**Kick-off: three-pole D02 fuse base, 63 A**

Panel builders need a three-pole base for D02 fuse links in distribution boards. They clip it on the rail, wire it from the front, and the user changes links with the load off. Their complaint is small covers and screws lost during wiring, so nothing may come loose.

**Volume and cost:** 200,000 a year, at a works cost of about €5.

**Electrical:** 400 V, 50 Hz, 63 A a pole; 6 kV impulse between poles and to the rail; no more than 28.5 W lost with links fitted. Board air reaches 40 °C. Plastics to V0. IP20 with caps fitted and terminals wired.

**It must take:**
- D02 links, 15.3 x 36 mm, and gauge sleeves, which need a seat 16.6 mm across
- E18 caps, 18.5 mm outside, right-handed, pitch 3 mm, tightened by hand to about 1 Nm
- at each terminal, a wire of 1.5 to 35 mm² (up to 9.2 mm across) and a comb-bar pin 1.5 mm thick and up to 8 mm wide, together, at 3 Nm
- the EN 60715 rail, 35 x 7.5 mm with 1 mm lips, with nothing over 5.5 mm behind the rail's face. It must stay put on an upright rail and come off with a screwdriver.
- a board cover with a window 46 mm high, whose rear face stands 46 mm in front of the rail's face

**Size in service:** 4.5 modules of 18 mm wide (81 mm), 80 mm high, 70 mm deep overall. Parts moved for wiring or removal may reach further.

**Mass:** no more than 220 g, for freight.

**Our works:** we mould plastics and press strip metal; other pieces can be made outside to our drawing. Our moulds open in a straight line and have no side slides. Assembly has three minutes of hand work a base.

---

## What the fuse and the screwdriver do to the base

Two loads size most of it.

- **Cap at 1 Nm:** 1 / (0.18 x 0.0185) = 300 N. It pulls the thread forward and pushes the foot contact back.
- **Terminal screw at 3 Nm:** with M5, 3 / (0.18 x 0.005) = 3.3 kN, more than warm plastic under a wire should hold for years.

So the clamping force must close through metal. The cap's force has to pass through plastic, and needs a spring behind it.

## Choosing the layout

| Question | Chosen | Rejected, and why |
|---|---|---|
| Three poles | Three equal poles, coupled | One wide body: wells open forwards and wire mouths up and down, so its mould needs side slides |
| Split of a pole | Down the middle, pulled sideways | Front and back halves: one split cannot open both the wire mouths and the covers' slots, far in front of them, so slides are still needed |
| Cap thread | One turn drawn from the contact plate | A rolled sleeve of several turns: one more piece and one more current joint |
| Behind the foot contact | Disc spring | Bare plastic: the link's pressure then rests on material that creeps |
| Wire clamp | Steel cage that draws the wire to the contact | Screw pressing the wire on a plastic floor: 3.3 kN on 9.2 x 9.6 mm is about 38 MPa, held for life |

Equal poles also serve the cost aim: two shell moulds make every housing, at 600,000 of each shell a year. Only the middle pole receives a rail latch.

## Fitting the stack into the board

**Width.** The thread plate is 22.8 mm wide. With 0.2 mm of room and a 1.6 mm wall on each side, a pole is 26.4 mm wide, and three make 79.2 mm.

**Depth.** From the rail's face, the cage's back starts at 2.4 mm. Its 2 mm floor and 9.4 mm of wire room put the contact tongue at 13.8 mm. The foot contact lies at the same depth, so it stays flat. The thread plate's front is at 43 mm, 27.2 mm before the foot contact. The terminals sit above and below the fuse; behind it they would add their depth to the link's.

**Supply side.** The supply goes to the foot contact. With the cap out, the thread is then dead, and in the well only the deep contact is live.

## Copper that carries current and heat

The straps are 11 x 2 mm (2.9 A/mm²) and the tongues 9.2 x 2 mm (3.4 A/mm²). A pole has about 70 mm of copper at about 20 mm²: 0.06 mΩ, or 0.25 W at 63 A. Brass would lose nearly four times that and carry less heat to the wires, so I use copper.

The disc spring, 16 x 8.2 x 0.6 mm, gives 0.22 mm at 300 N. If the plastic creeps by 0.1 mm, its curve still leaves about 180 N.

## A terminal with two chambers

The tongue divides the cage. The wire goes behind it, the comb pin before it. The screw's tip bears on the tongue or pin and draws the cage forward by up to 9.35 mm, leaving a gap of 0.05 mm. That needs 15.1 mm of full thread, and the screw has 15.5 mm.

The cage's floor is a beam between its sides. Were they stiff, a wire would load it with 3,300 x 12.6 / 8 / 6.4 mm³, or about 810 MPa; they bend too, so it is more. Soft steel would yield, so the cage is case-hardened. Its ends lap, which gives 4 mm of metal, or five turns of thread.

A plastic guard rides on each cage and closes all but about 1.4 mm of the space behind its floor, where a wire would otherwise go in unclamped.

## Keeping covers and screws in the base

A shield covers each screw and slides outward by 7 mm. Its button then leaves the driver's path. Barbs keep it in the housing, and a shoulder with a 6.4 mm hole keeps the screw in, but only up to about 1 Nm.

## Holding the rail without rattle

The fixed hook and the sprung latch are both wedges. The latch stops on the 1 mm lip about 0.9 mm short of its own stop, so it takes up the play. Its spring has 2.6 N/mm and 1.5 mm of preload: 3.9 N at the stop and about 6 N on the rail.

## Insulation across the seam

The split runs from the live cage to the rail, only 2.4 mm away. Two lips on the left shell cross it. The path becomes 0.9 + 4.5 + 1.5 = 6.9 mm. Recessed flanks leave air gaps between the poles, which also carry heat away.

## Pieces and how they are made

| Piece | Per base | Material | Process | What it asks of the shape |
|---|---|---|---|---|
| Left, right shell | 3 + 3 | PA6-GF30 V0 | Injection moulding | Pockets open to the seam, 0.5° draft, coring |
| Shield | 6 | PC V0 | Injection moulding | Springy legs, no undercut |
| Guard | 6 | PA6-GF30 V0 | Injection moulding | Flat |
| Latch, coupling peg | 1, 6 | PA6 V0 | Injection moulding | Lead-in ramps |
| Thread contact | 3 | Copper, nickelled | Progressive die, lip turned down and coined | One turn of thread |
| Foot contact | 3 | Copper, tinned | Blanking | Flat, one thickness |
| Cage | 6 | Steel DC01, carbonitrided, zinc | Progressive die, tapping | Lapped ends |
| Terminal screw | 6 | 23MnB4, class 10.9, zinc | Cold heading, thread rolling | Run-out of 1.5 pitches |
| Disc spring | 3 | 51CrV4 | Bought, DIN 2093 B | Standard size |
| Latch spring | 1 | Spring steel | Coiling | Clear of solid at full travel |

## Laying in, closing, coupling

1. Run the screw into the cage, key on the guard, and slip the cage over the contact's tongue.
2. Lay the disc spring and both terminals into the left shell; in the middle pole, add the latch and its spring.
3. Close with the right shell and weld ultrasonically. Seven 2 mm studs melt into holes whose ends are 1.76 mm.
4. Push in the shields until their barbs spring out.
5. Join the poles with three pegs at each joint.

Welds and snaps need no closing screws, which serves both the cost aim and the labour limit.

## Verdict on the brief

| Target | Verdict |
|---|---|
| 81 x 80 x 70 mm | Width and height met: 79.2 wide, about 73 high on the rail. Depth to be measured with caps fitted: 61 without them leaves 9 |
| Cover window 46 mm, cover at 46 mm | Met: nose 45 high, about 45.5 over the shields' buttons; shoulders 44.5 deep |
| Links, sleeves and caps | Met by size: seat 16.6 mm, 18.8 mm for the cap's 18.5, 17.1 mm for the link's 15.3; gauge the threads |
| Cap at 1 Nm | To be tested: the thread plate's notch and strap root are the doubtful places, whose bending at 300 N is to be calculated first |
| Wire and pin together | Met: 9.4 mm of room for 9.2, 1.7 mm for 1.5, and a mouth 9.4 mm wide for the 8 mm pin |
| Terminals at 3 Nm | To be tested, the cage first; before that, work out whether its case and soft core bear the load, or choose a steel that hardens through |
| Rail, 5.5 mm behind its face | Met only at nominal size: the foot takes all 5.5 mm, and the latch's tail nearly as much once the lip presses it back through its play. Both must become thinner by their tolerances |
| Upright rail | To be tested: grip estimated at 6 N, weight 2.7 N plus links and caps |
| Removal with a screwdriver | Met: the latch clears the lip after 2.2 mm of its 2.7 mm travel, at about 10 N plus friction |
| 63 A, 28.5 W, in air of 40 °C | To be tested: about 21 W estimated with links |
| 400 V, 6 kV impulse | To be tested |
| V0 plastics | Specified; the grades' ratings are still to be checked at thin walls, such as the 0.9 mm lips |
| IP20 | To be tested with a probe |
| Nothing loose | Shields: barbs overlap their stops by 0.65 mm, pull to be tested; missed for the screws, whose stop bears only about 1 Nm of the driver's 3 Nm |
| 220 g | Missed: about 270 g, even with cored shells; put to the buyer below |
| €5 | Not costed yet; pieces and labour must be priced before release. Served by shared shells, welding and a standard disc spring |
| Three minutes of hand work | To be tested: 47 pieces leave 3.8 s each, with six screws to run in; work out which steps need a machine |

Trade-offs I accept, except the screws' stop, which stays open:

- An open well is not finger-safe, and a tilted finger can reach metal in an empty terminal left wide open. Unused terminals must be screwed shut.
- The plastic stop of a fully opened screw bears only about 1 Nm. The driver gives 3 Nm, so before release a metal stop between screw and cage must take it, without using up the 0.2 mm that wire and pin each have to spare; it may add a step to the assembly. The tip of an opened screw lies flush with the inside of the cage's front, so a collar spread on it has to sink into the cage. Still to be worked out are the thread and strength which that leaves the cage at 3.3 kN, and, by trial, whether a class 10.9 tip spreads without cracking. The model below doesn't have this metal stop yet; it still has only the plastic one.
- The latch's eye is reached aslant, past the middle supply cable.
- Rails with 1.5 mm lips do not fit.
- A welded pole cannot be repaired.

To the buyer: can your freight bear about 270 g a base? We will not release it at that mass without your consent.

design.py (build123d, millimetres) builds the pieces and their assembly, and ends with product, the parts list, where each made piece names the folder of its shop programs. Its other words: bodies: what moves as one, the first standing still; joins: how the copies of a body hold; joints: a tree, each at 0 in the pose drawn; flexible: thin and springy; stops: copies that meet at the end of a range; followers: pushed along until they touch; springs: their two ends; order: each copy with the way it comes from, and how far; show: about six seconds of the product at work; stands: false if it is held, hung or bolted down; mounted: what a wall, door or bench holds; limbs: a latch, tab or flap that bends as part of its piece; yearly: how many are made in a year; spec: the ratings, loads, sizes and flows of such a product; tools: tool points with their payload.

FILE: design.py
"""Three-pole D02 fuse base, 63 A, 400 V, for the 35 mm hat rail.

The pieces of a pole share one frame: X across, Y up, Z forward from the rail's face, origin on the fuse's axis.
"""
from functools import cache
from math import hypot, sqrt

from build123d import *


POLES, PITCH = 3, 26.4
HALF = PITCH / 2
DRAFT, PLAY, FIT, EDGE_R = 0.5, 0.1, 0.2, 0.3  # FIT: the room on each side of what lies in a drafted pocket

# Rail foot: EN 60715 hat rail, 35 x 7.5 with lips of 1. Hook and latch are wedges, which draw the lips against the floor
RECESS, FOOT, HOOK_REACH, HOOK_SLOTS = 35.5, 5.5, 1.8, (1.6, 0.9)  # slots: at the tip and at the root

# Outside of a pole; the nose fits the DIN 43880 cover window
END, NECK, WALL_TOP, WALL_BACK, WALL_FRONT = 30, 29.7, 31.3, 36.4, 37.8
SLOPE = [(0.7, END), (-FOOT, 24)]  # depth, height
HUMP = [(12.7, END), (14.3, 30.7), (19.5, 31.1), (25.3, 30.4), (26.2, NECK)]
FLANKS = [(-33, 9, 5.2, 36.6), (0, 11, 7.8, 31.9), (33, 9, 5.2, 36.6)]  # height, half width, depth from and to
NOSE, NOSE_EDGE, CROWN = 22.5, 53, 55.2
LABEL_X, LABEL_Y, LABEL_RISE = 8.9, 17.5, 0.2
VENTS, VENT_FIRST, VENT_PITCH, VENT_W, VENT_FOOT, VENT_STEP, VENT_TOP = 4, 12.6, 4.8, 1.7, 14.2, 0.5, 27.1
WINDOWS = [(47.4, 17.5, 0), (47.4, -17.5, 0), (3.2, 0, 90)]  # depth, height, angle
WINDOW_L, WINDOW_W, WINDOW_DEEP = 7.2, 2.8, 1.5
SOCKET_L, SOCKET_W, SOCKET_DEEP, PEG_LEG, PEG_BARB, PEG_NOSE = 5.6, 2.4, 6, 1.5, 0.6, 1.6

# Seam: the left shell's studs are the pilots, and their tips melt into the right shell's holes
STUDS = [(7.2, -13), (7.2, 0), (7.2, 13), (35.4, 27.8), (35.4, -27.8), (46.4, 14.1), (46.4, -14.1)]  # depth, height
STUD_D, STUD_L, BOSS_D, WELD_L, WELD_SHEAR = 2, 8, 4, 2, 0.24  # WELD_SHEAR: how much narrower the hole's end is moulded
OVERLAP, OVERLAP_T, OVERLAP_LOW, SEAM_LEAD = 4.5, 0.9, 11, 0.4

# Fuse well: E18 screw cap and D02 link, 15.3 x 36 (IEC 60269-3)
SEAT, SEAT_R, SEAT_RIM_R = 52.5, 13.5, 14.5
WELL_R, WELL_FLOOR, THROAT_R = 12, 45, 11.7
WELL_RIBS = [(-13.3, -10.9), (-9.7, -7.6), (-6.4, 6.4), (7.6, 12.1)]  # the gaps between them, from and to
CAP_R, GAUGE_R, GAUGE_TOP = 9.4, 8.3, 26
E18_CORE, E18_PITCH, E18_CREST, E18_FLANK = 17.1, 3, 0.3, 0.6  # E18_FLANK: the slope of the bearing flank

# Contacts: half-hard copper, 63 A in 22 mm2, and 18.4 mm2 in the terminals
STRIP, BEND_R, CORNER_R = 2, 1.6, 1
PLATE, PLATE_W, PLATE_LOW = 43, 22.8, 12.5  # PLATE: the depth of its front face
LIP_R, LIP_T, LIP_START, NOTCH_AT, NOTCH_W = 10.2, 1.5, 0.3, -52, 3
NOTCH_R = 11.1  # it runs past the lip's bend
STRAP_W, STRAP_Y, STRAP_NECK, FOOT_ROOT = 11, 13.5, 19.5, 12.8
TONGUE, TONGUE_W, TONGUE_END = 13.8, 9.2, 25.6  # TONGUE: the depth of its rear face
DISC_D, DISC_BORE, DISC_T, DISC_H = 16, 8.2, 0.6, 1.05  # DIN 2093 B 16 behind the foot contact keeps the link pressed
DISC_SEAT = TONGUE - DISC_H

# Two-chamber box terminal, 3 Nm: wires of 1.5 to 35 mm2 (9.2 across) behind the tongue, comb pins 1.5 thick before it
SCREW_Y, THREAD, THREAD_PITCH, SCREW_L, POINT = 20.8, 5, 0.8, 16.7, 0.6
BLANK_D, RUN_OUT, HEAD_FILLET = THREAD - 0.65 * THREAD_PITCH, 1.5 * THREAD_PITCH, 0.2  # the shut cage stays clear of the run-out
HEAD_D, HEAD_H, HEAD_R, CROSS_L, CROSS_W, CROSS_CORE, CROSS_DEEP = 9.5, 3, 8, 4.9, 1, 2.3, 2.5  # low pan head, for an ISO 8764 driver of size 2
CAGE_T, CAGE_IN, CAGE_H, CAGE_LAP, LAP_GAP = 2, 10.6, 9.6, 4.2, 0.05  # the thread runs through two laps
GROOVES, GROOVE_L, GROOVE_W, GROOVE_DEEP, GROOVE_PITCH = 2, 4.6, 0.6, 0.2, 4
WIRE_ROOM, SHUT_GAP, COMB_ROOM, DRIVER_D = 9.4, 0.05, 1.7, 6.4
GUARD_T, APRON, APRON_LEADS, KEY_Z, KEY_L, KEY_H = 1.2, 8.2, (0.5, 0.3), 10.5, 3, 1.2  # leads: inner and outer
MOUTH_X, MOUTH_VEE, MOUTH_TO, FUNNEL, SLOT_X, SLOT_TO, THROAT, LEAD_IN = 4.7, 1.2, 20.5, 2.3, 2, 33, 29.2, 0.9
BRIDGE_TOP, BRIDGE_T, BRIDGE_GAP = 30.3, 1.5, 0.2
TIP = TONGUE + STRIP + COMB_ROOM
SHOULDER = TIP + SCREW_L + HEAD_H - HEAD_R + sqrt(HEAD_R**2 - DRIVER_D**2 / 4)  # where the head's dome meets the driver's hole
CAGE_R, CAGE_FLOOR, CAGE_LIFT, CAGE_X = CAGE_T / 2, TONGUE - WIRE_ROOM, WIRE_ROOM - SHUT_GAP, CAGE_IN / 2 + CAGE_T
CAGE_BACK, CAGE_ROOF, CAGE_FRONT, CAGE_TOP = CAGE_FLOOR - CAGE_T, TIP, TIP + 2 * CAGE_T + LAP_GAP, SCREW_Y + CAGE_H / 2

# Shield over each screw
SHIELD_W, SHIELD_BACK, SHIELD_FRONT, SHIELD_LEAN, SHIELD_WALL = 25.9, WALL_FRONT + PLAY, 44.5, 17, 1.5
SHIELD_H, CREST_H, CREST_X = 10.4, 12.4, 4
BUTTON_Y, BUTTON_R, BUTTON_TOP, DOME_RIM, DOME_TIP = 21.3, 4.1, 22.8, 53.4, 55.4
SLIT_X, SLIT_W, SLIT_H = 8.3, 5.7, 0.9
FIELD_W, FIELD_H, FIELD_Y, FIELD_DEEP = 24, 8, 5.8, 0.1
ARROW_X, ARROW_Y, ARROW_L, ARROW_HEAD = 8.2, 5, 5.6, 0.9
LEG_T, LEG_IN, LEG_OUT, LEG_END, RIB_W, RIB_H, RIB_END, PAD_L = 1.5, 7.2, 10.2, 8.8, 1.6, 2.9, 14, 2.5
SHIELD_TRAVEL, BARB, BARB_H, DETENT, RAMP, ROOT_WALL = 7, 0.8, 1.5, 0.3, 1.2, 2.6  # ROOT_WALL joins button and legs
GUIDE_X, GUIDE_FRONT = 11.3, 40.6  # the shells' guides reach out under the shield, and hold its pads when it is open

# Rail latch, in the middle pole; its tail passes behind the terminal's guard
LATCH_W, LATCH_TIP, LATCH_ROOT, LATCH_SLOTS, LATCH_TRAVEL, LATCH_END = 12, 15.3, 17.5, (1.4, 0.7), 2.7, 37.7
LATCH_BACK, TAIL_T, WING_X, WING_TOP, WING_H, EYE_W, EYE_H, EYE_RIM = -4, 1.4, 9.5, 19.2, 2.5, 6.5, 2.5, 2.2
SPRING_D, SPRING_WIRE, SPRING_COILS, SPRING_FREE, SPRING_L = 4, 0.45, 3.5, 7.5, 6
SPRING_Z, SPRING_SEAT = LATCH_BACK + SPRING_D / 2 + PLAY / 2, WING_TOP + WING_H + LATCH_TRAVEL + PLAY

# Pockets of the shells, all open to the seam: depth from and to, height from and to, reach across, lead in depth and height
POCKET_X, STRAP_X = CAGE_X + FIT, STRAP_W / 2 + FIT
POCKET_LOW, POCKET_TOP, HEAD_ROOM = CAGE_TOP - CAGE_H - FIT, CAGE_TOP + PLAY + GUARD_T + FIT, SHOULDER - 0.75
CORE_X, ROOM_X, ROOM_BACK, GUIDE_END = 11.7, 9.6, 17.1, NOSE + SHIELD_TRAVEL
SOCKET_X, LEG_SLOT = HALF - WINDOW_DEEP - SOCKET_DEEP, SHIELD_BACK + LEG_T + FIT
END_POCKETS = [
    (CAGE_BACK, SLOT_TO, POCKET_LOW, POCKET_TOP, POCKET_X, 0, SEAM_LEAD),  # cage and guard
    (CAGE_FLOOR - APRON - 2 * FIT, CAGE_FLOOR, CAGE_TOP - PLAY, POCKET_TOP, POCKET_X),  # guard's apron
    (SLOT_TO - 1, HEAD_ROOM, POCKET_LOW, CAGE_TOP + FIT, POCKET_X),  # screw's head
    (ROOM_BACK, HEAD_ROOM, 14.5, POCKET_LOW + 1, STRAP_X),  # air from the vents, between the cage's guides
    *[(z0, z1, SCREW_Y, END - 1.5, STRAP_X) for z0, z1 in ((CAGE_BACK + 0.8, TONGUE - 1.3), (ROOM_BACK, SLOT_TO - 1))],  # under the mouths' rims
    (CAGE_FLOOR - 1, SLOT_TO + 1.5, SCREW_Y - 2.8, SCREW_Y + 2.8, 8.6),  # coring beside the cage
    (CAGE_BACK + PLAY, CAGE_FLOOR, POCKET_LOW + FIT, SCREW_Y + 3, CORE_X - 0.6), (34.6, WALL_BACK, POCKET_LOW + FIT, SCREW_Y - 3, CORE_X),
    (WALL_FRONT, LEG_SLOT + RIB_H, RIB_END - 0.3, GUIDE_END + 1, LEG_IN + RIB_W + FIT),  # ribs of the shield's legs
    (44, 51.3, 16.1, 21.1, SOCKET_X),  # behind the peg's catch
    (48.6, 51.3, 13.2, 15, CORE_X), (44, 51.3, 19.9, 21.1, CORE_X),  # coring of the nose
    (5.8, DISC_SEAT - 2, 0.7, 6.4, DISC_D / 2), (5.8, DISC_SEAT - 1.4, 7.8, 14.2, ROOM_X - 0.4),  # between the ribs under the disc spring
    (1.3, 4.4, 4.2, 9.8, CORE_X), (3.2, 4.5, 9, 14.6, CORE_X - 0.2),  # coring behind the well
]
POCKETS = END_POCKETS + [(z0, z1, -y1, -y0, *rest) for z0, z1, y0, y1, *rest in END_POCKETS] + [
    (TONGUE - 0.5, TONGUE + STRIP + FIT, -FOOT_ROOT - 2 * FIT, STRAP_X, STRAP_X, SEAM_LEAD),  # foot contact, which gives with its spring
    (TONGUE - FIT, TONGUE + STRIP + FIT, -POCKET_LOW - 1, -FOOT_ROOT + 1, TONGUE_W / 2 + FIT, SEAM_LEAD),  # its tongue
    (PLATE - STRIP - FIT, PLATE + PLAY, -PLATE_LOW - FIT, STRAP_Y - BEND_R + FIT, PLATE_W / 2 + FIT, SEAM_LEAD, SEAM_LEAD / 2),  # thread plate
    (TONGUE - FIT, PLATE + FIT, STRAP_Y - FIT, STRAP_Y + STRIP + FIT, STRAP_X, 0, SEAM_LEAD),  # load strap
    (TONGUE - FIT, STRAP_NECK, STRAP_Y, POCKET_LOW + 1.2, STRAP_X), (LEG_SLOT - 1, PLATE + FIT, GAUGE_R, STRAP_Y + 1, STRAP_X),  # strap's bends
    (WALL_FRONT, LEG_SLOT, -GUIDE_END - 1, GUIDE_END + 1, LEG_OUT + 0.15),  # shields' legs
    *[(ROOM_BACK, WALL_BACK, y0, y1, ROOM_X) for y0, y1 in WELL_RIBS],  # between the well's ribs
    (ROOM_BACK, WALL_BACK, -11.5, -9, 3), (ROOM_BACK, WALL_BACK, -8, 8, 5),  # the ribs' tips centre the gauge sleeve
    (DISC_SEAT, ROOM_BACK + 1, 9.6, WELL_RIBS[-1][1], ROOM_X),  # coring between the foot contact and the strap
    (33.6, WALL_BACK, *WELL_RIBS[2], CORE_X), (1.3, 4.6, -5, 5, SOCKET_X),  # coring, and behind the rear peg's catch
    (-FOOT - 1, LATCH_BACK + 0.15, -END - 1, -RECESS / 2 + 1, LATCH_W / 2 + FIT),  # latch's tail
    (LATCH_BACK - 1, 0.15 - LATCH_SLOTS[1], -WING_TOP - 1, -RECESS / 2 + 1, LATCH_W / 2 + FIT),  # its head
    (LATCH_BACK - 0.15, 0.15 - LATCH_SLOTS[1], -SPRING_SEAT, PLAY - WING_TOP, WING_X + FIT),  # its wings, between two stops
    (LATCH_BACK, SPRING_Z + SPRING_D / 2 + 0.15, -SPRING_SEAT, -LATCH_ROOT + FIT, SPRING_D / 2 + 1.5),  # its spring
    (-2.6, 1, -END + 1.7, -CAGE_TOP - 0.5, CORE_X),  # coring of the foot
]
HOOK_CORING = [(-4.1, 19.2), (0.2, 19.2), (0.2, 24.2), (-3.4, 24.2), (-4.1, 23.5)]

SIDE = Plane.ZY  # side view: depth, height; it extrudes to the left
SHIELD_FACE = Plane(Pos(0, NOSE, SHIELD_FRONT) * Rot(-SHIELD_LEAN, 0, 0))
UPWARD = (Align.CENTER, Align.MIN)


def pocket(z0, z1, y0, y1, reach, lead_z=0, lead_y=0):
    """A lead flares it at the seam, so that it finds its loose piece as the halves close."""
    with BuildPart() as room:
        with BuildSketch(SIDE):
            with Locations((z0, y0)):
                Rectangle(z1 - z0, y1 - y0, align=Align.MIN)
        extrude(amount=reach, taper=DRAFT)
        if lead_z or lead_y:
            with BuildSketch(SIDE):
                with Locations((z0 - lead_z, y0 - lead_y)):
                    Rectangle(z1 - z0 + 2 * lead_z, y1 - y0 + 2 * lead_y, align=Align.MIN)
            extrude(amount=2 * SEAM_LEAD, taper=30)
    return room.part


@cache
def shell_outside():
    """The left half of a pole, before it is hollowed."""
    with BuildPart() as half:
        with BuildSketch(SIDE):
            with BuildLine():
                Polyline(SLOPE[0], *HUMP[:2])  # terminal housing
                ThreePointArc(*HUMP[1:4])
                Polyline(*HUMP[3:], (WALL_BACK, NECK), (WALL_BACK, WALL_TOP), (WALL_FRONT, WALL_TOP), (WALL_FRONT, NOSE), (NOSE_EDGE, NOSE))
                mirror(about=Plane.XZ)
                ThreePointArc((NOSE_EDGE, NOSE), (CROWN, 0), (NOSE_EDGE, -NOSE))
                rail, hook = RECESS / 2, RECESS / 2 - HOOK_REACH
                Polyline(*SLOPE, (-FOOT, hook), (-HOOK_SLOTS[0], hook), (-HOOK_SLOTS[1], rail), (0, rail),
                         (0, -rail), (-FOOT, -rail), (-FOOT, -END), (SLOPE[0][0], -END))
            outline = make_face()
        extrude(amount=HALF, taper=DRAFT)
        for y, x, z0, z1 in FLANKS:  # bellied flank: it leaves a chimney between the poles
            with BuildSketch(Plane.XZ.offset(-y)):
                Polygon((-x, z0), (-x, z1), (-x - 5, z1 + 0.1), (-x - 5, z0 - 4.5), align=None)
        loft(mode=Mode.SUBTRACT)
        fillet(half.edges().filter_by_position(Axis.X, -HALF - PLAY, -HALF + 0.001), EDGE_R)
        with BuildSketch(SIDE):  # raised label fields
            with Locations((LABEL_RISE, 0)):
                add(outline)
            with Locations((CROWN, 0)):
                Rectangle(10, 2 * LABEL_Y, mode=Mode.INTERSECT)
        extrude(amount=LABEL_X, taper=DRAFT)
        with BuildSketch(SIDE):  # guides for the shields
            with Locations((WALL_FRONT - 0.5, 0)):
                Rectangle(GUIDE_FRONT - WALL_FRONT + 0.5, 2 * GUIDE_END, align=(Align.MIN, Align.CENTER))
        extrude(amount=GUIDE_X, taper=DRAFT)
        with BuildSketch(SIDE.offset(STRAP_X - PLAY)):  # vents
            for k in range(VENTS):
                z, low = VENT_FIRST + k * VENT_PITCH, VENT_FOOT + k * VENT_STEP
                with Locations((z, (low + VENT_TOP) / 2), (z, -(low + VENT_TOP) / 2)):
                    SlotOverall(VENT_TOP - low, VENT_W, rotation=90)
        extrude(amount=6, taper=-2 * DRAFT, mode=Mode.SUBTRACT)
        windows = [Location((z, y), angle) for z, y, angle in WINDOWS]
        with BuildSketch(SIDE.offset(HALF)):  # windows for the pegs' collars
            with Locations(windows):
                SlotOverall(WINDOW_L, WINDOW_W)
        extrude(amount=-WINDOW_DEEP, mode=Mode.SUBTRACT)
        with BuildSketch(SIDE.offset(SOCKET_X)):  # sockets for their legs
            with Locations(windows):
                RectangleRounded(SOCKET_L, SOCKET_W, PLAY)
        extrude(amount=SOCKET_DEEP, taper=-DRAFT, mode=Mode.SUBTRACT)
    return half.part


def mouth(more=0):
    """Wire mouth, comb mouth and the slot over the screw. The comb mouth narrows inward and stops a finger."""
    with BuildSketch() as outline:
        back, to = CAGE_FLOOR - 0.2, MOUTH_TO + more
        Polygon((1, back - MOUTH_VEE / MOUTH_X), (1, SLOT_TO + 0.1), (-SLOT_X, SLOT_TO), (-SLOT_X, to + 0.3), (-MOUTH_X, to),
                (-MOUTH_X, back + MOUTH_VEE), align=None)
        fillet(outline.vertices().filter_by_position(Axis.X, -MOUTH_X, 0), 1.1)
    return outline.sketch


def terminal_room():
    """What is hollow alike at the upper and the lower end of a shell."""
    throat, rim = mouth(), mouth(FUNNEL)
    with BuildPart() as room:
        with BuildSketch(Plane.XZ.offset(1 - POCKET_TOP)):
            add(throat)
        extrude(amount=WALL_TOP - POCKET_TOP + 1, dir=(0, 1, 0))
        with BuildSketch(Plane.XZ.offset(-THROAT)):
            add(throat)
        with BuildSketch(Plane.XZ.offset(-WALL_TOP)):
            add(rim)
            offset(amount=LEAD_IN, kind=Kind.INTERSECTION)
        loft()
        with BuildSketch(SIDE.offset(BRIDGE_GAP)):  # the bridge covers the tongue's end, and lies back from both its faces
            with Locations((TONGUE + STRIP - PLAY, BRIDGE_TOP)):
                RectangleRounded(BRIDGE_T, BRIDGE_TOP - POCKET_TOP + 1, 0.6, align=Align.MAX)
        extrude(amount=MOUTH_X + LEAD_IN, taper=-DRAFT, mode=Mode.SUBTRACT)
        with BuildSketch(Plane.XY.offset(WALL_FRONT)):  # channel for the shield's button
            with Locations((0, BUTTON_Y + 2)):
                SlotCenterToCenter(4, 2 * (BUTTON_R + PLAY), rotation=90)
        extrude(amount=CROWN - WALL_FRONT + 1)
        with BuildSketch(Plane.YZ):  # the screwdriver passes, the screw's head doesn't
            hole, head = SCREW_Y + DRIVER_D / 2, SCREW_Y + HEAD_D / 2 + PLAY
            Polygon((SCREW_Y, SLOT_TO), (head, SLOT_TO), (head, HEAD_ROOM + 0.05), (hole, SHOULDER), (hole, LEG_SLOT), (SCREW_Y, LEG_SLOT), align=None)
        revolve(axis=Axis((0, SCREW_Y, 0), (0, 0, 1)))
        with BuildSketch(Plane.XY.offset(SHIELD_BACK)):  # track of the shield's barb: a detent at each end, then a stop
            deep, ridge = -LEG_OUT - BARB - PLAY, -LEG_OUT - BARB + DETENT
            shut, wide = LEG_END + BARB_H, LEG_END + SHIELD_TRAVEL
            Polygon((-LEG_IN, LEG_END - 1), (-LEG_IN, wide + BARB_H), (deep, wide + BARB_H), (deep, wide + 0.7), (ridge, wide + 0.7 - RAMP),
                    (ridge, shut - FIT + RAMP), (deep, shut - FIT), (deep, LEG_END - 1), align=None)
        extrude(amount=LEG_T + PLAY)
    return room.part


@cache
def shell():
    """The left half of a pole, hollowed from the seam."""
    outside, rooms, upper = shell_outside(), [pocket(*row) for row in POCKETS], terminal_room()
    lower = mirror(upper, Plane.XZ)
    with BuildPart() as half:
        add(outside)
        for room in (*rooms, upper, lower):
            add(room, mode=Mode.SUBTRACT)
        with BuildSketch(SIDE):  # bosses for the studs behind the well
            with Locations(STUDS[:3]):
                Circle(BOSS_D / 2)
        extrude(amount=STUD_L + 1.5, taper=-DRAFT)
        with Locations((0, 0, DISC_SEAT)):  # seat of the disc spring
            Cylinder(DISC_D / 2 + PLAY, DISC_H, align=(Align.CENTER, Align.CENTER, Align.MIN), mode=Mode.SUBTRACT)
        with BuildSketch(SIDE):
            Polygon(*HOOK_CORING, align=None)
        extrude(amount=CORE_X - 0.4, taper=DRAFT, mode=Mode.SUBTRACT)
        with BuildSketch(Plane.XZ):  # gauge sleeve's seat, cap's guide, lip's room, and the flat seat round the well
            floor, lip, rim = TONGUE + STRIP / 2, NOTCH_R + 0.2, CROWN + 0.5  # the foot contact stands proud of the floor
            Polygon((0, floor), (GAUGE_R, floor), (GAUGE_R, GAUGE_TOP), (CAP_R, GAUGE_TOP), (CAP_R, WALL_FRONT), (lip, LEG_SLOT + 0.3), (lip, PLATE),
                    (THROAT_R, PLATE), (THROAT_R, SEAT), (SEAT_R, SEAT), (SEAT_RIM_R, rim), (0, rim), align=None)
        revolve(axis=Axis.Z, mode=Mode.SUBTRACT)
        for z, fullness in ((WELL_FLOOR, 1.8), (SEAT, sqrt(0.5))):  # the well: squarish at its floor, round at its mouth
            with BuildSketch(Plane.XY.offset(z)):
                with BuildLine():
                    for x, y in ((WELL_R, WELL_R), (-WELL_R, WELL_R), (-WELL_R, -WELL_R), (WELL_R, -WELL_R)):
                        Bezier((x, 0), (x, y), (0, y), weights=[1, fullness, 1])
                make_face()
        loft(mode=Mode.SUBTRACT)
    return half.part


def overlaps(play):
    """Two lips cross the seam and lengthen the creepage from cage to rail; the lower one also seats the latch's spring"""
    with BuildPart() as part:
        with BuildSketch(SIDE):
            top = CAGE_TOP - PLAY
            with Locations(*[(CAGE_BACK - OVERLAP_T / 2, side * (OVERLAP_LOW + top) / 2) for side in (1, -1)]):
                Rectangle(OVERLAP_T + play, top - OVERLAP_LOW + play)
            with Locations((CAGE_BACK, -(SPRING_SEAT + top) / 2)):
                Rectangle(CAGE_BACK - LATCH_BACK - 0.15 + play, top - SPRING_SEAT + play, align=(Align.MAX, Align.CENTER))
        extrude(amount=-OVERLAP - play, taper=DRAFT)
    return part.part


def make_left_shell():
    half, lips = shell(), overlaps(0)
    with BuildPart() as left:
        add([half, lips])
        with BuildSketch(SIDE):
            with Locations(STUDS):
                Circle(STUD_D / 2)
        extrude(amount=-STUD_L)
    return left.part


def make_right_shell(shear=WELD_SHEAR):
    """The studs' holes are flared, then guide, and at their ends are shear joints; the melt runs into the guide's play."""
    half, grooves = mirror(shell(), Plane.YZ), overlaps(FIT)
    with BuildPart() as hole:
        with BuildSketch():
            r, guide, weld = (STUD_D - shear) / 2, (STUD_D + FIT) / 2, STUD_L - WELD_L
            Polygon((0, 0), (0, guide + 0.3), (0.5, guide), (weld - 0.3, guide), (weld, r), (STUD_L + FIT, r), (STUD_L + FIT, 0), align=None)
        revolve(axis=Axis.X)
    with BuildPart() as right:
        add(half)
        add(grooves, mode=Mode.SUBTRACT)
        with Locations(*[(0, y, z) for z, y in STUDS]):
            add(hole.part, mode=Mode.SUBTRACT)
    return right.part


def shield_crest():
    """What lies over the shield's humped edge."""
    with BuildPart() as crest:
        with BuildSketch(SHIELD_FACE):
            with BuildLine():
                Polyline((0, 2 * CREST_H), (HALF, 2 * CREST_H), (HALF, SHIELD_H))
                TangentArc((HALF, SHIELD_H), (CREST_X, CREST_H), tangent=(-1, 0))
                Line((CREST_X, CREST_H), (0, CREST_H))
                mirror(about=Plane.YZ)
            make_face()
        extrude(amount=-8)
    return crest.part


def shield_hollow():
    """The hollow behind the shield's face, and the two gates in its root through which the guides pass"""
    with BuildPart() as hollow:
        with BuildSketch(Plane.XY.offset(SHIELD_BACK)):
            x, y = GUIDE_X + 0.25, NOSE + ROOT_WALL
            Polygon((-x, y), (x, y), (x, NOSE + 7.5), (CREST_X, NOSE + 9.3), (-CREST_X, NOSE + 9.3), (-x, NOSE + 7.5), align=None)
        extrude(amount=6, taper=2 * DRAFT)
        split(bisect_by=SHIELD_FACE.offset(-SHIELD_WALL), keep=Keep.BOTTOM)
        with BuildSketch(Plane.XY.offset(SHIELD_BACK)):
            with Locations((LEG_IN + RIB_W, NOSE)):
                Rectangle(x - LEG_IN - RIB_W, ROOT_WALL + 1, align=Align.MIN)
            mirror(about=Plane.YZ)
        extrude(amount=GUIDE_FRONT + FIT - SHIELD_BACK)
    return hollow.part


def make_shield():
    crest, hollow, back = shield_crest(), shield_hollow(), Plane.XY.offset(SHIELD_BACK)
    with BuildPart() as button:
        with BuildSketch(Plane.YZ):
            with BuildLine():
                rim = (BUTTON_Y - BUTTON_R + 0.15, DOME_RIM)
                Polyline((BUTTON_Y, DOME_TIP), (BUTTON_Y, SHIELD_BACK), (BUTTON_Y - BUTTON_R, SHIELD_BACK), rim)
                TangentArc((BUTTON_Y, DOME_TIP), rim, tangent=(-1, 0))
            make_face()
        revolve(axis=Axis((0, BUTTON_Y, 0), (0, 0, 1)))
        split(bisect_by=Plane((0, BUTTON_TOP, SHIELD_BACK), z_dir=(0, 1, 0.01)), keep=Keep.BOTTOM)
    with BuildPart() as shield:
        with BuildSketch(back):
            with Locations((0, NOSE)):
                Rectangle(SHIELD_W, CREST_H + 1, align=UPWARD)
        extrude(amount=7, taper=DRAFT)
        split(bisect_by=SHIELD_FACE, keep=Keep.BOTTOM)
        add([crest, hollow], mode=Mode.SUBTRACT)
        add(button.part)
        with BuildSketch(back):  # coring of the button
            with Locations((0, BUTTON_Y - 1.1)):
                SlotOverall(4.6, 2.6)
        extrude(amount=DOME_RIM - SHIELD_BACK - 1, taper=2 * DRAFT, mode=Mode.SUBTRACT)
        with BuildSketch(back):  # two legs, which spring sideways: a barb at the tip, a pad at the root
            barb, rib, pad = LEG_OUT + BARB, LEG_IN + RIB_W, NOSE - PAD_L
            Polygon((LEG_IN, NOSE + 0.5), (LEG_IN, LEG_END + RIB_W), (rib, LEG_END - 0.5), (LEG_OUT - PLAY, LEG_END - 0.5), (barb, LEG_END + 0.7),
                    (barb, LEG_END + BARB_H), (LEG_OUT, LEG_END + BARB_H), (LEG_OUT, RIB_END), (rib, RIB_END + RAMP), (rib, pad - RAMP),
                    (LEG_OUT, pad), (LEG_OUT, NOSE), (rib, NOSE), (rib, NOSE + 0.5), align=None)
            mirror(about=Plane.YZ)
        extrude(amount=LEG_T)
        with BuildSketch(back.offset(LEG_T)):  # a rib on each carries the push on the button
            with Locations((LEG_IN, RIB_END)):
                Rectangle(RIB_W, NOSE + 0.5 - RIB_END, align=Align.MIN)
            mirror(about=Plane.YZ)
        extrude(amount=RIB_H, taper=2 * DRAFT)
        for height, deep in ((SLIT_H, 0.8), (SLIT_H / 2, 2)):  # stepped slits at the root
            with Locations(*[(x, NOSE, SHIELD_FRONT) for x in (-SLIT_X, SLIT_X)]):
                Box(SLIT_W, 2 * height, 2 * deep, mode=Mode.SUBTRACT)
        floor = SHIELD_FACE.offset(-FIELD_DEEP)
        with BuildSketch(floor):  # sunk label field
            with Locations((0, FIELD_Y)):
                Rectangle(FIELD_W, FIELD_H)
        extrude(amount=1, dir=(0, 0, 1), mode=Mode.SUBTRACT)
        with BuildSketch(floor):  # raised double arrow
            with Locations((ARROW_X, ARROW_Y)):
                Rectangle(ARROW_HEAD, ARROW_L - 2 * ARROW_HEAD)
                with PolarLocations(ARROW_L / 2 - ARROW_HEAD, 2, 90):
                    RegularPolygon(ARROW_HEAD, 3)
        extrude(amount=0.3, dir=(0, 0, 1))
    return shield.part


def stepped_strip(width, more=0):
    """The thread contact's strip: plate, strap and tongue."""
    with BuildPart() as strip:
        with BuildSketch(SIDE):
            with BuildLine():
                plate, strap, tongue = PLATE - STRIP / 2, STRAP_Y + STRIP / 2, TONGUE + STRIP / 2
                FilletPolyline((plate, -PLATE_LOW - more), (plate, strap), (tongue, strap), (tongue, TONGUE_END + more), radius=BEND_R + STRIP / 2)
            trace(line_width=STRIP)
        extrude(amount=width / 2, both=True)
    return strip.part


def lip_solids():
    """The lip is one right-handed turn of E18. Gives the cone that bulges behind the plate, the cone sunk into it, and the coined flank."""
    solids, core, inner = [], E18_CORE / 2, E18_CORE / 2 - 0.3
    for kind in ("bulge", "sunk", "flank"):
        with BuildPart() as solid:
            for turn in range(4, 360, 16):
                drop = LIP_START + E18_PITCH * turn / 360
                slope, crest = drop / (LIP_R - core), PLATE - drop - E18_CREST
                root = PLATE - (LIP_T * hypot(1, slope) if kind == "bulge" else 0)
                outer = LIP_R + (1.1 if kind == "bulge" else 0.3)
                top = root + slope * (outer - LIP_R)
                with BuildSketch(Plane.XZ.rotated((0, 0, NOTCH_AT - turn))):
                    if kind == "flank":
                        Polygon((inner, crest + 0.3 * E18_FLANK), (core + 2.6, crest - 2.6 * E18_FLANK), (inner, crest - 4), align=None)
                    else:
                        Polygon((inner, root - slope * (LIP_R - inner)), (outer, top), (inner, top), align=None)
            loft()
        solids.append(solid.part)
    return solids


def make_thread_contact():
    strip, (bulge, sunk, flank) = stepped_strip(PLATE_W), lip_solids()
    with BuildPart() as contact:
        add([strip, bulge])
        add(sunk, mode=Mode.SUBTRACT)
        add(flank, mode=Mode.SUBTRACT)
        with BuildSketch(Plane.XY.offset(PLATE)):  # the thread's core, and the notch where its turn begins and ends
            Circle(E18_CORE / 2)
            Rectangle(NOTCH_R, NOTCH_W, rotation=NOTCH_AT, align=(Align.MIN, Align.CENTER))
        extrude(amount=-2 * E18_PITCH - STRIP, mode=Mode.SUBTRACT)
        with BuildSketch() as plan:
            with Locations((0, -PLATE_LOW)):
                Rectangle(PLATE_W, PLATE_LOW + STRAP_Y - BEND_R, align=UPWARD)
                Rectangle(STRAP_W, PLATE_LOW + TONGUE_END, align=UPWARD)
            fillet(plan.vertices().filter_by(lambda v: abs(v.X) > STRAP_W / 2 + 1), CORNER_R)
        extrude(amount=PLATE, mode=Mode.INTERSECT)
        with Locations(*[(x, STRAP_Y, 0) for x in (-TONGUE_W, TONGUE_W)]):  # the tongue is narrower than the strap
            Box(TONGUE_W, 2 * TONGUE_END, 2 * STRAP_NECK, mode=Mode.SUBTRACT)
    return contact.part


def make_foot_contact():
    """A flat strap from the floor of the well to the supply's cage"""
    with BuildPart() as contact:
        with BuildSketch(Plane.XY.offset(TONGUE)) as flat:
            with Locations((0, -TONGUE_END)):
                Rectangle(TONGUE_W, TONGUE_END, align=UPWARD)
            with Locations((0, -FOOT_ROOT)):
                Rectangle(STRAP_W, FOOT_ROOT + STRAP_W / 2, align=UPWARD)
            fillet(flat.vertices().filter_by(lambda v: abs(v.Y + FOOT_ROOT) > 1), CORNER_R)
        extrude(amount=STRIP)
    return contact.part


def make_disc_spring():
    """Drawn unloaded; a cap at 1 Nm presses it half flat"""
    with BuildPart() as disc:
        with BuildSketch(Plane.XZ):
            Polygon((DISC_D / 2, 0), (DISC_D / 2, DISC_T), (DISC_BORE / 2, DISC_H), (DISC_BORE / 2, DISC_H - DISC_T), align=None)
        revolve(axis=Axis.Z)
    return disc.part


def make_cage():
    """A strip folded to a box; its ends lap, and the screw locks them."""
    with BuildPart() as cage:
        with BuildSketch(Plane.XZ):
            with BuildLine():
                x, floor, roof, lap = (CAGE_IN + CAGE_T) / 2, CAGE_BACK + CAGE_T / 2, CAGE_ROOF + CAGE_T / 2, CAGE_FRONT - CAGE_T / 2
                FilletPolyline((CAGE_LAP, roof), (-x, roof), (-x, floor), (x, floor), (x, lap), (-CAGE_LAP, lap), radius=CAGE_R + CAGE_T / 2)
            trace(line_width=CAGE_T)
        extrude(amount=CAGE_H / 2, both=True)
        with Locations((0, 0, CAGE_FLOOR)):  # coined grooves bite the wire
            with GridLocations(0, GROOVE_PITCH, 1, GROOVES):
                Box(GROOVE_L, GROOVE_W, 2 * GROOVE_DEEP, mode=Mode.SUBTRACT)
        with Locations((0, CAGE_H / 2, KEY_Z)):  # notches for the guard's keys
            Box(3 * CAGE_X, 2 * KEY_H, KEY_L, mode=Mode.SUBTRACT)
        with Locations((0, 0, CAGE_FRONT)):
            Hole(THREAD / 2, 3 * CAGE_T)
    return cage.part


def make_guard():
    """It rides on the cage's outer edge, and its apron shuts the mouth behind the floor against wire and finger"""
    with BuildPart() as guard:
        with BuildSketch(Plane.XZ.offset(-CAGE_TOP - PLAY)):
            with Locations((0, CAGE_FLOOR - APRON)):
                Rectangle(2 * (CAGE_X - PLAY), APRON + CAGE_ROOF - CAGE_R - CAGE_FLOOR, align=UPWARD)
            with Locations((0, CAGE_FLOOR - FIT)):
                Rectangle(CAGE_IN + 2 * PLAY, CAGE_ROOF, align=UPWARD, mode=Mode.SUBTRACT)
        extrude(amount=-GUARD_T)
        chamfer(guard.edges().filter_by(Axis.X).group_by(Axis.Y)[-1].sort_by(Axis.Z)[1], GUARD_T / 2)  # it leads the wire in
        for side, lead in enumerate(APRON_LEADS):  # they lead the apron back into its slot as the cage opens
            chamfer(guard.edges().filter_by(Axis.X).group_by(Axis.Z)[0].sort_by(Axis.Y)[-side], lead)
        with BuildSketch(Plane.XZ.offset(-CAGE_TOP - PLAY)):  # keys
            with Locations(*[(side * (CAGE_X - CAGE_T / 2), KEY_Z) for side in (1, -1)]):
                Rectangle(CAGE_T - 2 * PLAY, KEY_L - 2 * PLAY)
        extrude(amount=KEY_H + PLAY)
    return guard.part


def make_terminal_screw():
    """A special: its low head leaves room for the thread that shuts the cage on the thinnest wire"""
    with BuildPart() as screw:
        with BuildSketch(Plane.XZ) as half:
            with BuildLine():
                r, neck, rim = THREAD / 2, BLANK_D / 2, (HEAD_D / 2, HEAD_H - HEAD_R + sqrt(HEAD_R**2 - HEAD_D**2 / 4))
                Polyline((0, HEAD_H), (0, -SCREW_L), (r - POINT, -SCREW_L), (r, POINT - SCREW_L), (r, -RUN_OUT), (neck, -RUN_OUT), (neck, 0), (HEAD_D / 2, 0), rim)
                TangentArc((0, HEAD_H), rim, tangent=(1, 0))
            make_face()
            fillet(half.vertices().filter_by_position(Axis.Y, -PLAY, PLAY), HEAD_FILLET)
        revolve(axis=Axis.Z)
        floor = HEAD_H - CROSS_DEEP
        with BuildSketch(Plane.XY.offset(floor)):  # cross recess; its wings end upright
            Rectangle(CROSS_L, CROSS_W)
            Rectangle(CROSS_W, CROSS_L)
        extrude(amount=CROSS_DEEP, mode=Mode.SUBTRACT)
        with Locations((0, 0, floor + CROSS_DEEP / 2)):  # its conical core centres the driver
            Cone(CROSS_CORE / 2 - 0.3, CROSS_CORE / 2 + 0.3, CROSS_DEEP, mode=Mode.SUBTRACT)
    return screw.part


def make_rail_latch():
    tip, front, tail, eye = -LATCH_SLOTS[0], -LATCH_SLOTS[1], LATCH_BACK - TAIL_T, -END - FIT
    with BuildPart() as latch:
        with BuildSketch(SIDE):  # the rail's lip cams it down over the ramp; then the wedge bears on the lip, short of the stop
            Polygon((front, -LATCH_ROOT), (tip, -LATCH_TIP), (tip - 0.5, -LATCH_TIP), (tail, -RECESS / 2 - 0.5), (tail, -LATCH_END),
                    (LATCH_BACK + TAIL_T, -LATCH_END), (LATCH_BACK + TAIL_T, eye - 1), (LATCH_BACK, eye), (LATCH_BACK, -WING_TOP - WING_H),
                    (front, -WING_TOP - WING_H), align=None)
        extrude(amount=LATCH_W / 2, both=True)
        fillet(latch.edges().filter_by(Axis.Z).group_by(Axis.Y)[0], EYE_RIM)
        with BuildSketch(Plane.XY.offset(LATCH_BACK)):  # wings: the guide, and the stop both ways
            with Locations((0, -WING_TOP - WING_H)):
                Rectangle(2 * WING_X, WING_H, align=UPWARD)
        extrude(amount=front - LATCH_BACK, taper=DRAFT)
        with BuildSketch(Plane.XY.offset(front)):  # rim of the spring's bed
            with Locations((0, -WING_TOP - WING_H)):
                Rectangle(SPRING_D + 2.6, WING_TOP + WING_H - LATCH_ROOT, align=UPWARD)
        extrude(amount=-front - PLAY)
        with BuildSketch(Plane.XY.offset(LATCH_BACK)):  # the bed holds it on three sides
            with Locations((0, -SPRING_SEAT)):
                Rectangle(SPRING_D + FIT, SPRING_L, align=UPWARD)
        extrude(amount=SPRING_D + FIT, taper=-DRAFT, mode=Mode.SUBTRACT)
        with Locations((0, -LATCH_END + EYE_RIM + EYE_H / 2, 0)):  # eye for a screwdriver
            Box(EYE_W, EYE_H, 2 * FOOT + 1, mode=Mode.SUBTRACT)
    return latch.part


def make_latch_spring():
    with BuildPart() as spring:
        with BuildSketch():
            Circle(SPRING_D / 2)
            Circle(SPRING_D / 2 - SPRING_WIRE, mode=Mode.SUBTRACT)
        extrude(amount=SPRING_L)
    return spring.part


def make_coupling_peg():
    """Its collar sits in the windows of two poles, and its four barbed legs catch behind their sockets"""
    with BuildPart() as peg:
        with BuildSketch():
            SlotOverall(WINDOW_L - 2 * PLAY, WINDOW_W - 2 * PLAY)
        extrude(amount=WINDOW_DEEP - PLAY, both=True)
        with BuildSketch(Plane.XZ):
            side, catch = SOCKET_L / 2 - PLAY, WINDOW_DEEP + SOCKET_DEEP + PLAY
            Polygon((side - PEG_LEG, 0), (side, 0), (side, catch), (side + PEG_BARB, catch), (side + PEG_BARB, catch + 0.3),
                    (side - 0.3, catch + PEG_NOSE), (side - PEG_LEG, catch + PEG_NOSE), align=None)
            mirror(about=Plane.YZ)
            mirror(about=Plane.XZ)
        extrude(amount=SOCKET_W / 2 - PLAY, both=True)
    return peg.part


poles = [Pos((k - 1) * PITCH, 0, LATCH_END) * Rot(90, 0, 0) for k in range(POLES)]
ends = [pole * Rot(0, 0, turn) for pole in poles for turn in (0, 180)]  # odd copies: load, above; even copies: supply, below

if __name__ == "__main__":
    left, right, shield, peg = make_left_shell(), make_right_shell(), make_shield(), make_coupling_peg()
    thread_contact, foot_contact, cage, screw = make_thread_contact(), make_foot_contact(), make_cage(), make_terminal_screw()
    guard, disc = make_guard(), make_disc_spring()
    assembly = Compound(children=[
        *[pole * left for pole in poles],  # Left shell
        *[pole * right for pole in poles],  # Right shell
        *[pole * thread_contact for pole in poles],  # Thread contact
        *[pole * foot_contact for pole in poles],  # Foot contact
        *[pole * Pos(0, 0, DISC_SEAT) * disc for pole in poles],  # Disc spring
        *[end * Pos(0, SCREW_Y, 0) * cage for end in ends],  # Cage
        *[end * guard for end in ends],  # Guard
        *[end * Pos(0, SCREW_Y, TIP + SCREW_L) * screw for end in ends],  # Terminal screw
        *[end * shield for end in ends],  # Shield
        *[pole * SIDE.offset(HALF).location * Location((z, y), angle) * peg for pole in poles[1:] for z, y, angle in WINDOWS],  # Coupling peg
        poles[1] * make_rail_latch(),  # Rail latch-1
        poles[1] * Location((0, -SPRING_SEAT, SPRING_Z), (-90, 0, 0)) * make_latch_spring(),  # Latch spring-1
    ])


def point(place, x, y, z):
    return list((place * Pos(x, y, z)).position)


GREY, FORWARD, ACROSS = "#d7d8da plastic", [0, -1, 0], [1, 0, 0]
TURNS = 360 * (COMB_ROOM + CAGE_LIFT) / THREAD_PITCH
TERMINALS = range(1, 2 * POLES + 1)
bodies = {"base": [], "latch": ["Rail latch-1"]}
joints = [{"name": "latch", "type": "slide", "on": "base", "moves": "latch", "at": point(poles[1], 0, -WING_TOP, SPRING_Z),
           "axis": [0, 0, -1], "range": [0, LATCH_TRAVEL]}]
stops = [{"joint": "latch", "at": at, "between": ["Rail latch-1", "Left shell-2"]} for at in (0, LATCH_TRAVEL)]
followers, limbs, joins, order = [], [], [], []

for n, end in zip(TERMINALS, ends):
    p, up = (n + 1) // 2, 1 if n % 2 else -1
    contact, housing, on_screw = f"{'Thread' if up > 0 else 'Foot'} contact-{p}", f"Left shell-{p}", point(end, 0, SCREW_Y, CAGE_ROOF + CAGE_T)
    bodies |= {f"cage{n}": [f"Cage-{n}", f"Guard-{n}"], f"screw{n}": [f"Terminal screw-{n}"], f"shield{n}": [f"Shield-{n}"]}
    joints += [
        {"name": f"cage{n}", "type": "slide", "on": "base", "moves": f"cage{n}", "at": on_screw, "axis": FORWARD, "range": [0, CAGE_LIFT]},
        {"name": f"screw{n}", "type": "screw", "on": f"cage{n}", "moves": f"screw{n}", "at": on_screw, "axis": [0, 1, 0], "pitch": THREAD_PITCH, "range": [0, TURNS]},
        {"name": f"shield{n}", "type": "slide", "on": "base", "moves": f"shield{n}", "at": point(end, 0, BUTTON_Y, SHIELD_BACK + LEG_T / 2),
         "axis": [0, 0, up], "range": [0, SHIELD_TRAVEL], "holds_by": [f"Shield-{n}", housing]}]
    stops += [{"joint": f"cage{n}", "at": 0, "between": [f"Cage-{n}", housing]},
              {"joint": f"cage{n}", "at": CAGE_LIFT, "between": [f"Cage-{n}", contact]},
              {"joint": f"shield{n}", "at": 0, "between": [f"Shield-{n}", housing]},
              {"joint": f"shield{n}", "at": SHIELD_TRAVEL, "between": [f"finger{n}left", housing]}]
    # Once its tip bears on the tongue, the screw lifts the cage; undone, its head bears on the shell and drives the cage back
    followers.append({"joint": f"cage{n}", "between": [f"Terminal screw-{n}", contact], "pushed": True})
    for hand, side in (("left", -up), ("right", up)):  # the shield's legs are its detent's spring fingers
        x0, x1 = sorted((side * (LEG_IN - 1), side * HALF))
        limbs.append({"name": f"finger{n}{hand}", "of": f"Shield-{n}", "box": [[x0, LEG_END - 1.5, WALL_FRONT], [x1, NOSE - PLAY, LEG_SLOT + RIB_H]],
                      "at": point(end, side * (LEG_IN + LEG_OUT) / 2, NOSE - PLAY, SHIELD_BACK + LEG_T / 2), "axis": [0, side, 0], "range": [0, 2.5]})
        followers.append({"joint": f"finger{n}{hand}", "between": [f"finger{n}{hand}", f"{hand.title()} shell-{p}"], "toward": -1})
    order.append({"group": f"terminal{n}", "steps": [
        {"put": [f"Cage-{n}"]},
        {"put": [f"Terminal screw-{n}"], "from": FORWARD, "travel": 10},
        {"put": [f"Guard-{n}"], "from": [0, 0, up], "travel": 5},
        {"put": [contact], "from": [0, 0, -up], "travel": 20}]})

order.append({"group": "catch", "steps": [{"put": ["Rail latch-1"]}, {"put": ["Latch spring-1"], "from": FORWARD, "travel": 8}]})
for p in range(1, POLES + 1):
    joins.append([f"Right shell-{p}", f"Left shell-{p}", "weld"])  # ultrasonic, at the shear joints of seven studs
    order.append({"group": f"pole{p}", "steps": [
        {"put": [f"Left shell-{p}"]},
        {"put": [f"Disc spring-{p}"], "from": ACROSS, "travel": 20},
        *[{"put": [f"@terminal{n}"], "from": ACROSS, "travel": 28} for n in (2 * p - 1, 2 * p)],
        *([{"put": ["@catch"], "from": ACROSS, "travel": 20}] if p == 2 else []),
        {"put": [f"Right shell-{p}"], "from": ACROSS, "travel": 20},
        *[{"put": [f"Shield-{n}"], "from": [0, 0, up], "travel": 25} for n, up in ((2 * p - 1, 1), (2 * p, -1))]]})  # their barbs spring in past the stops
order.append({"put": ["@pole1"]})
for p in range(2, POLES + 1):
    pegs = [f"Coupling peg-{len(WINDOWS) * (p - 2) + k + 1}" for k in range(len(WINDOWS))]
    joins += [[name, housing, "snap"] for name in pegs for housing in (f"Right shell-{p - 1}", f"Left shell-{p}")]
    order += [{"put": pegs, "from": ACROSS, "travel": 12}, {"put": [f"@pole{p}"], "from": ACROSS, "travel": 12}]

product = {
    "name": "Three-pole D02 fuse base",
    "yearly": 200000,
    "pieces": {
        "Left shell": {"folder": "left_shell", "material": "PA6-GF30 V0", "finish": GREY},
        "Right shell": {"folder": "right_shell", "material": "PA6-GF30 V0", "finish": GREY},
        "Shield": {"folder": "shield", "material": "PC V0", "finish": GREY},
        "Thread contact": {"folder": "thread_contact", "material": "copper ETP", "finish": "nickel"},
        "Foot contact": {"folder": "foot_contact", "material": "copper ETP", "finish": "tin"},
        "Cage": {"folder": "cage", "material": "steel DC01", "finish": "zinc steel",
                 "threads": [{"male": False, "d": THREAD, "pitch": THREAD_PITCH, "from": [0, 0, CAGE_ROOF], "to": [0, 0, CAGE_FRONT]}]},
        "Guard": {"folder": "guard", "material": "PA6-GF30 V0", "finish": GREY},
        "Terminal screw": {"folder": "terminal_screw", "material": "bolt steel 23MnB4", "finish": "zinc steel",
                           "threads": [{"male": True, "d": THREAD, "pitch": THREAD_PITCH, "from": [0, 0, -RUN_OUT], "to": [0, 0, -SCREW_L]}]},
        "Disc spring": {"bought": "disc spring DIN 2093 B, 16 x 8.2 x 0.6, 410 N", "material": "spring steel 51CrV4", "finish": "phosphated, dark grey",
                        "grams": 0.7, "flexible": True},
        "Rail latch": {"folder": "rail_latch", "material": "PA6 V0", "finish": GREY},
        "Latch spring": {"folder": "latch_spring", "material": "spring steel", "finish": "steel"},
        "Coupling peg": {"folder": "coupling_peg", "material": "PA6 V0", "finish": GREY},
    },
    "bodies": bodies, "joins": joins, "joints": joints, "stops": stops, "followers": followers, "limbs": limbs, "order": order,
    "springs": [{"copy": "Latch spring-1", "from": ["base", point(poles[1], 0, -SPRING_SEAT, SPRING_Z)],
                 "to": ["latch", point(poles[1], 0, SPRING_L - SPRING_SEAT, SPRING_Z)]}],
    "show": [{"move": {"latch": LATCH_TRAVEL}, "seconds": 0.5}, {"move": {"latch": 0}, "seconds": 0.3},
             {"move": {f"shield{n}": SHIELD_TRAVEL for n in TERMINALS}, "seconds": 1.2},
             {"move": {f"screw{n}": TURNS for n in TERMINALS}, "seconds": 3, "steady": True},
             {"move": {f"shield{n}": 0 for n in TERMINALS}, "seconds": 1.2}],
    "stands": False,
    "mounted": [f"{hand} shell-{p}" for hand in ("Left", "Right") for p in range(1, POLES + 1)],
    "spec": {"volts": 400, "amps": 63, "hz": 50,
             "ka": 50, "watts_lost": 28.5, "ip": 20,  # with terminals wired or screwed shut, and links and caps fitted, which are sold apart
             "size": [79, 62, 72], "grams": 220,  # the rated mass, which this design misses: it weighs 270
             "mates": [["Right shell-2", "DIN foot", point(poles[1], 0, 0, 0), FORWARD], ["Thread contact-1", "E18"], ["Left shell-1", "comb terminal"]],
             "swap": {"pull": FORWARD, "grip": "Left shell-1", "release": "latch", "live": False, "tools": True},  # it swings off the rail about its hook
             "work": [{"drive": "screw1", "by": "hand", "out": "cage1", "travel": 9.3}],
             "loads": [*[{"joint": f"screw{n}", "newton_metres": 3} for n in (1, 2)],
                       {"on": "Thread contact-1", "newtons": 300, "way": FORWARD, "at": point(poles[0], 0, 0, PLATE)},  # a cap at 1 Nm
                       {"on": "Foot contact-1", "newtons": 300, "way": [0, 1, 0], "at": point(poles[0], 0, 0, TONGUE + STRIP)}]},
}
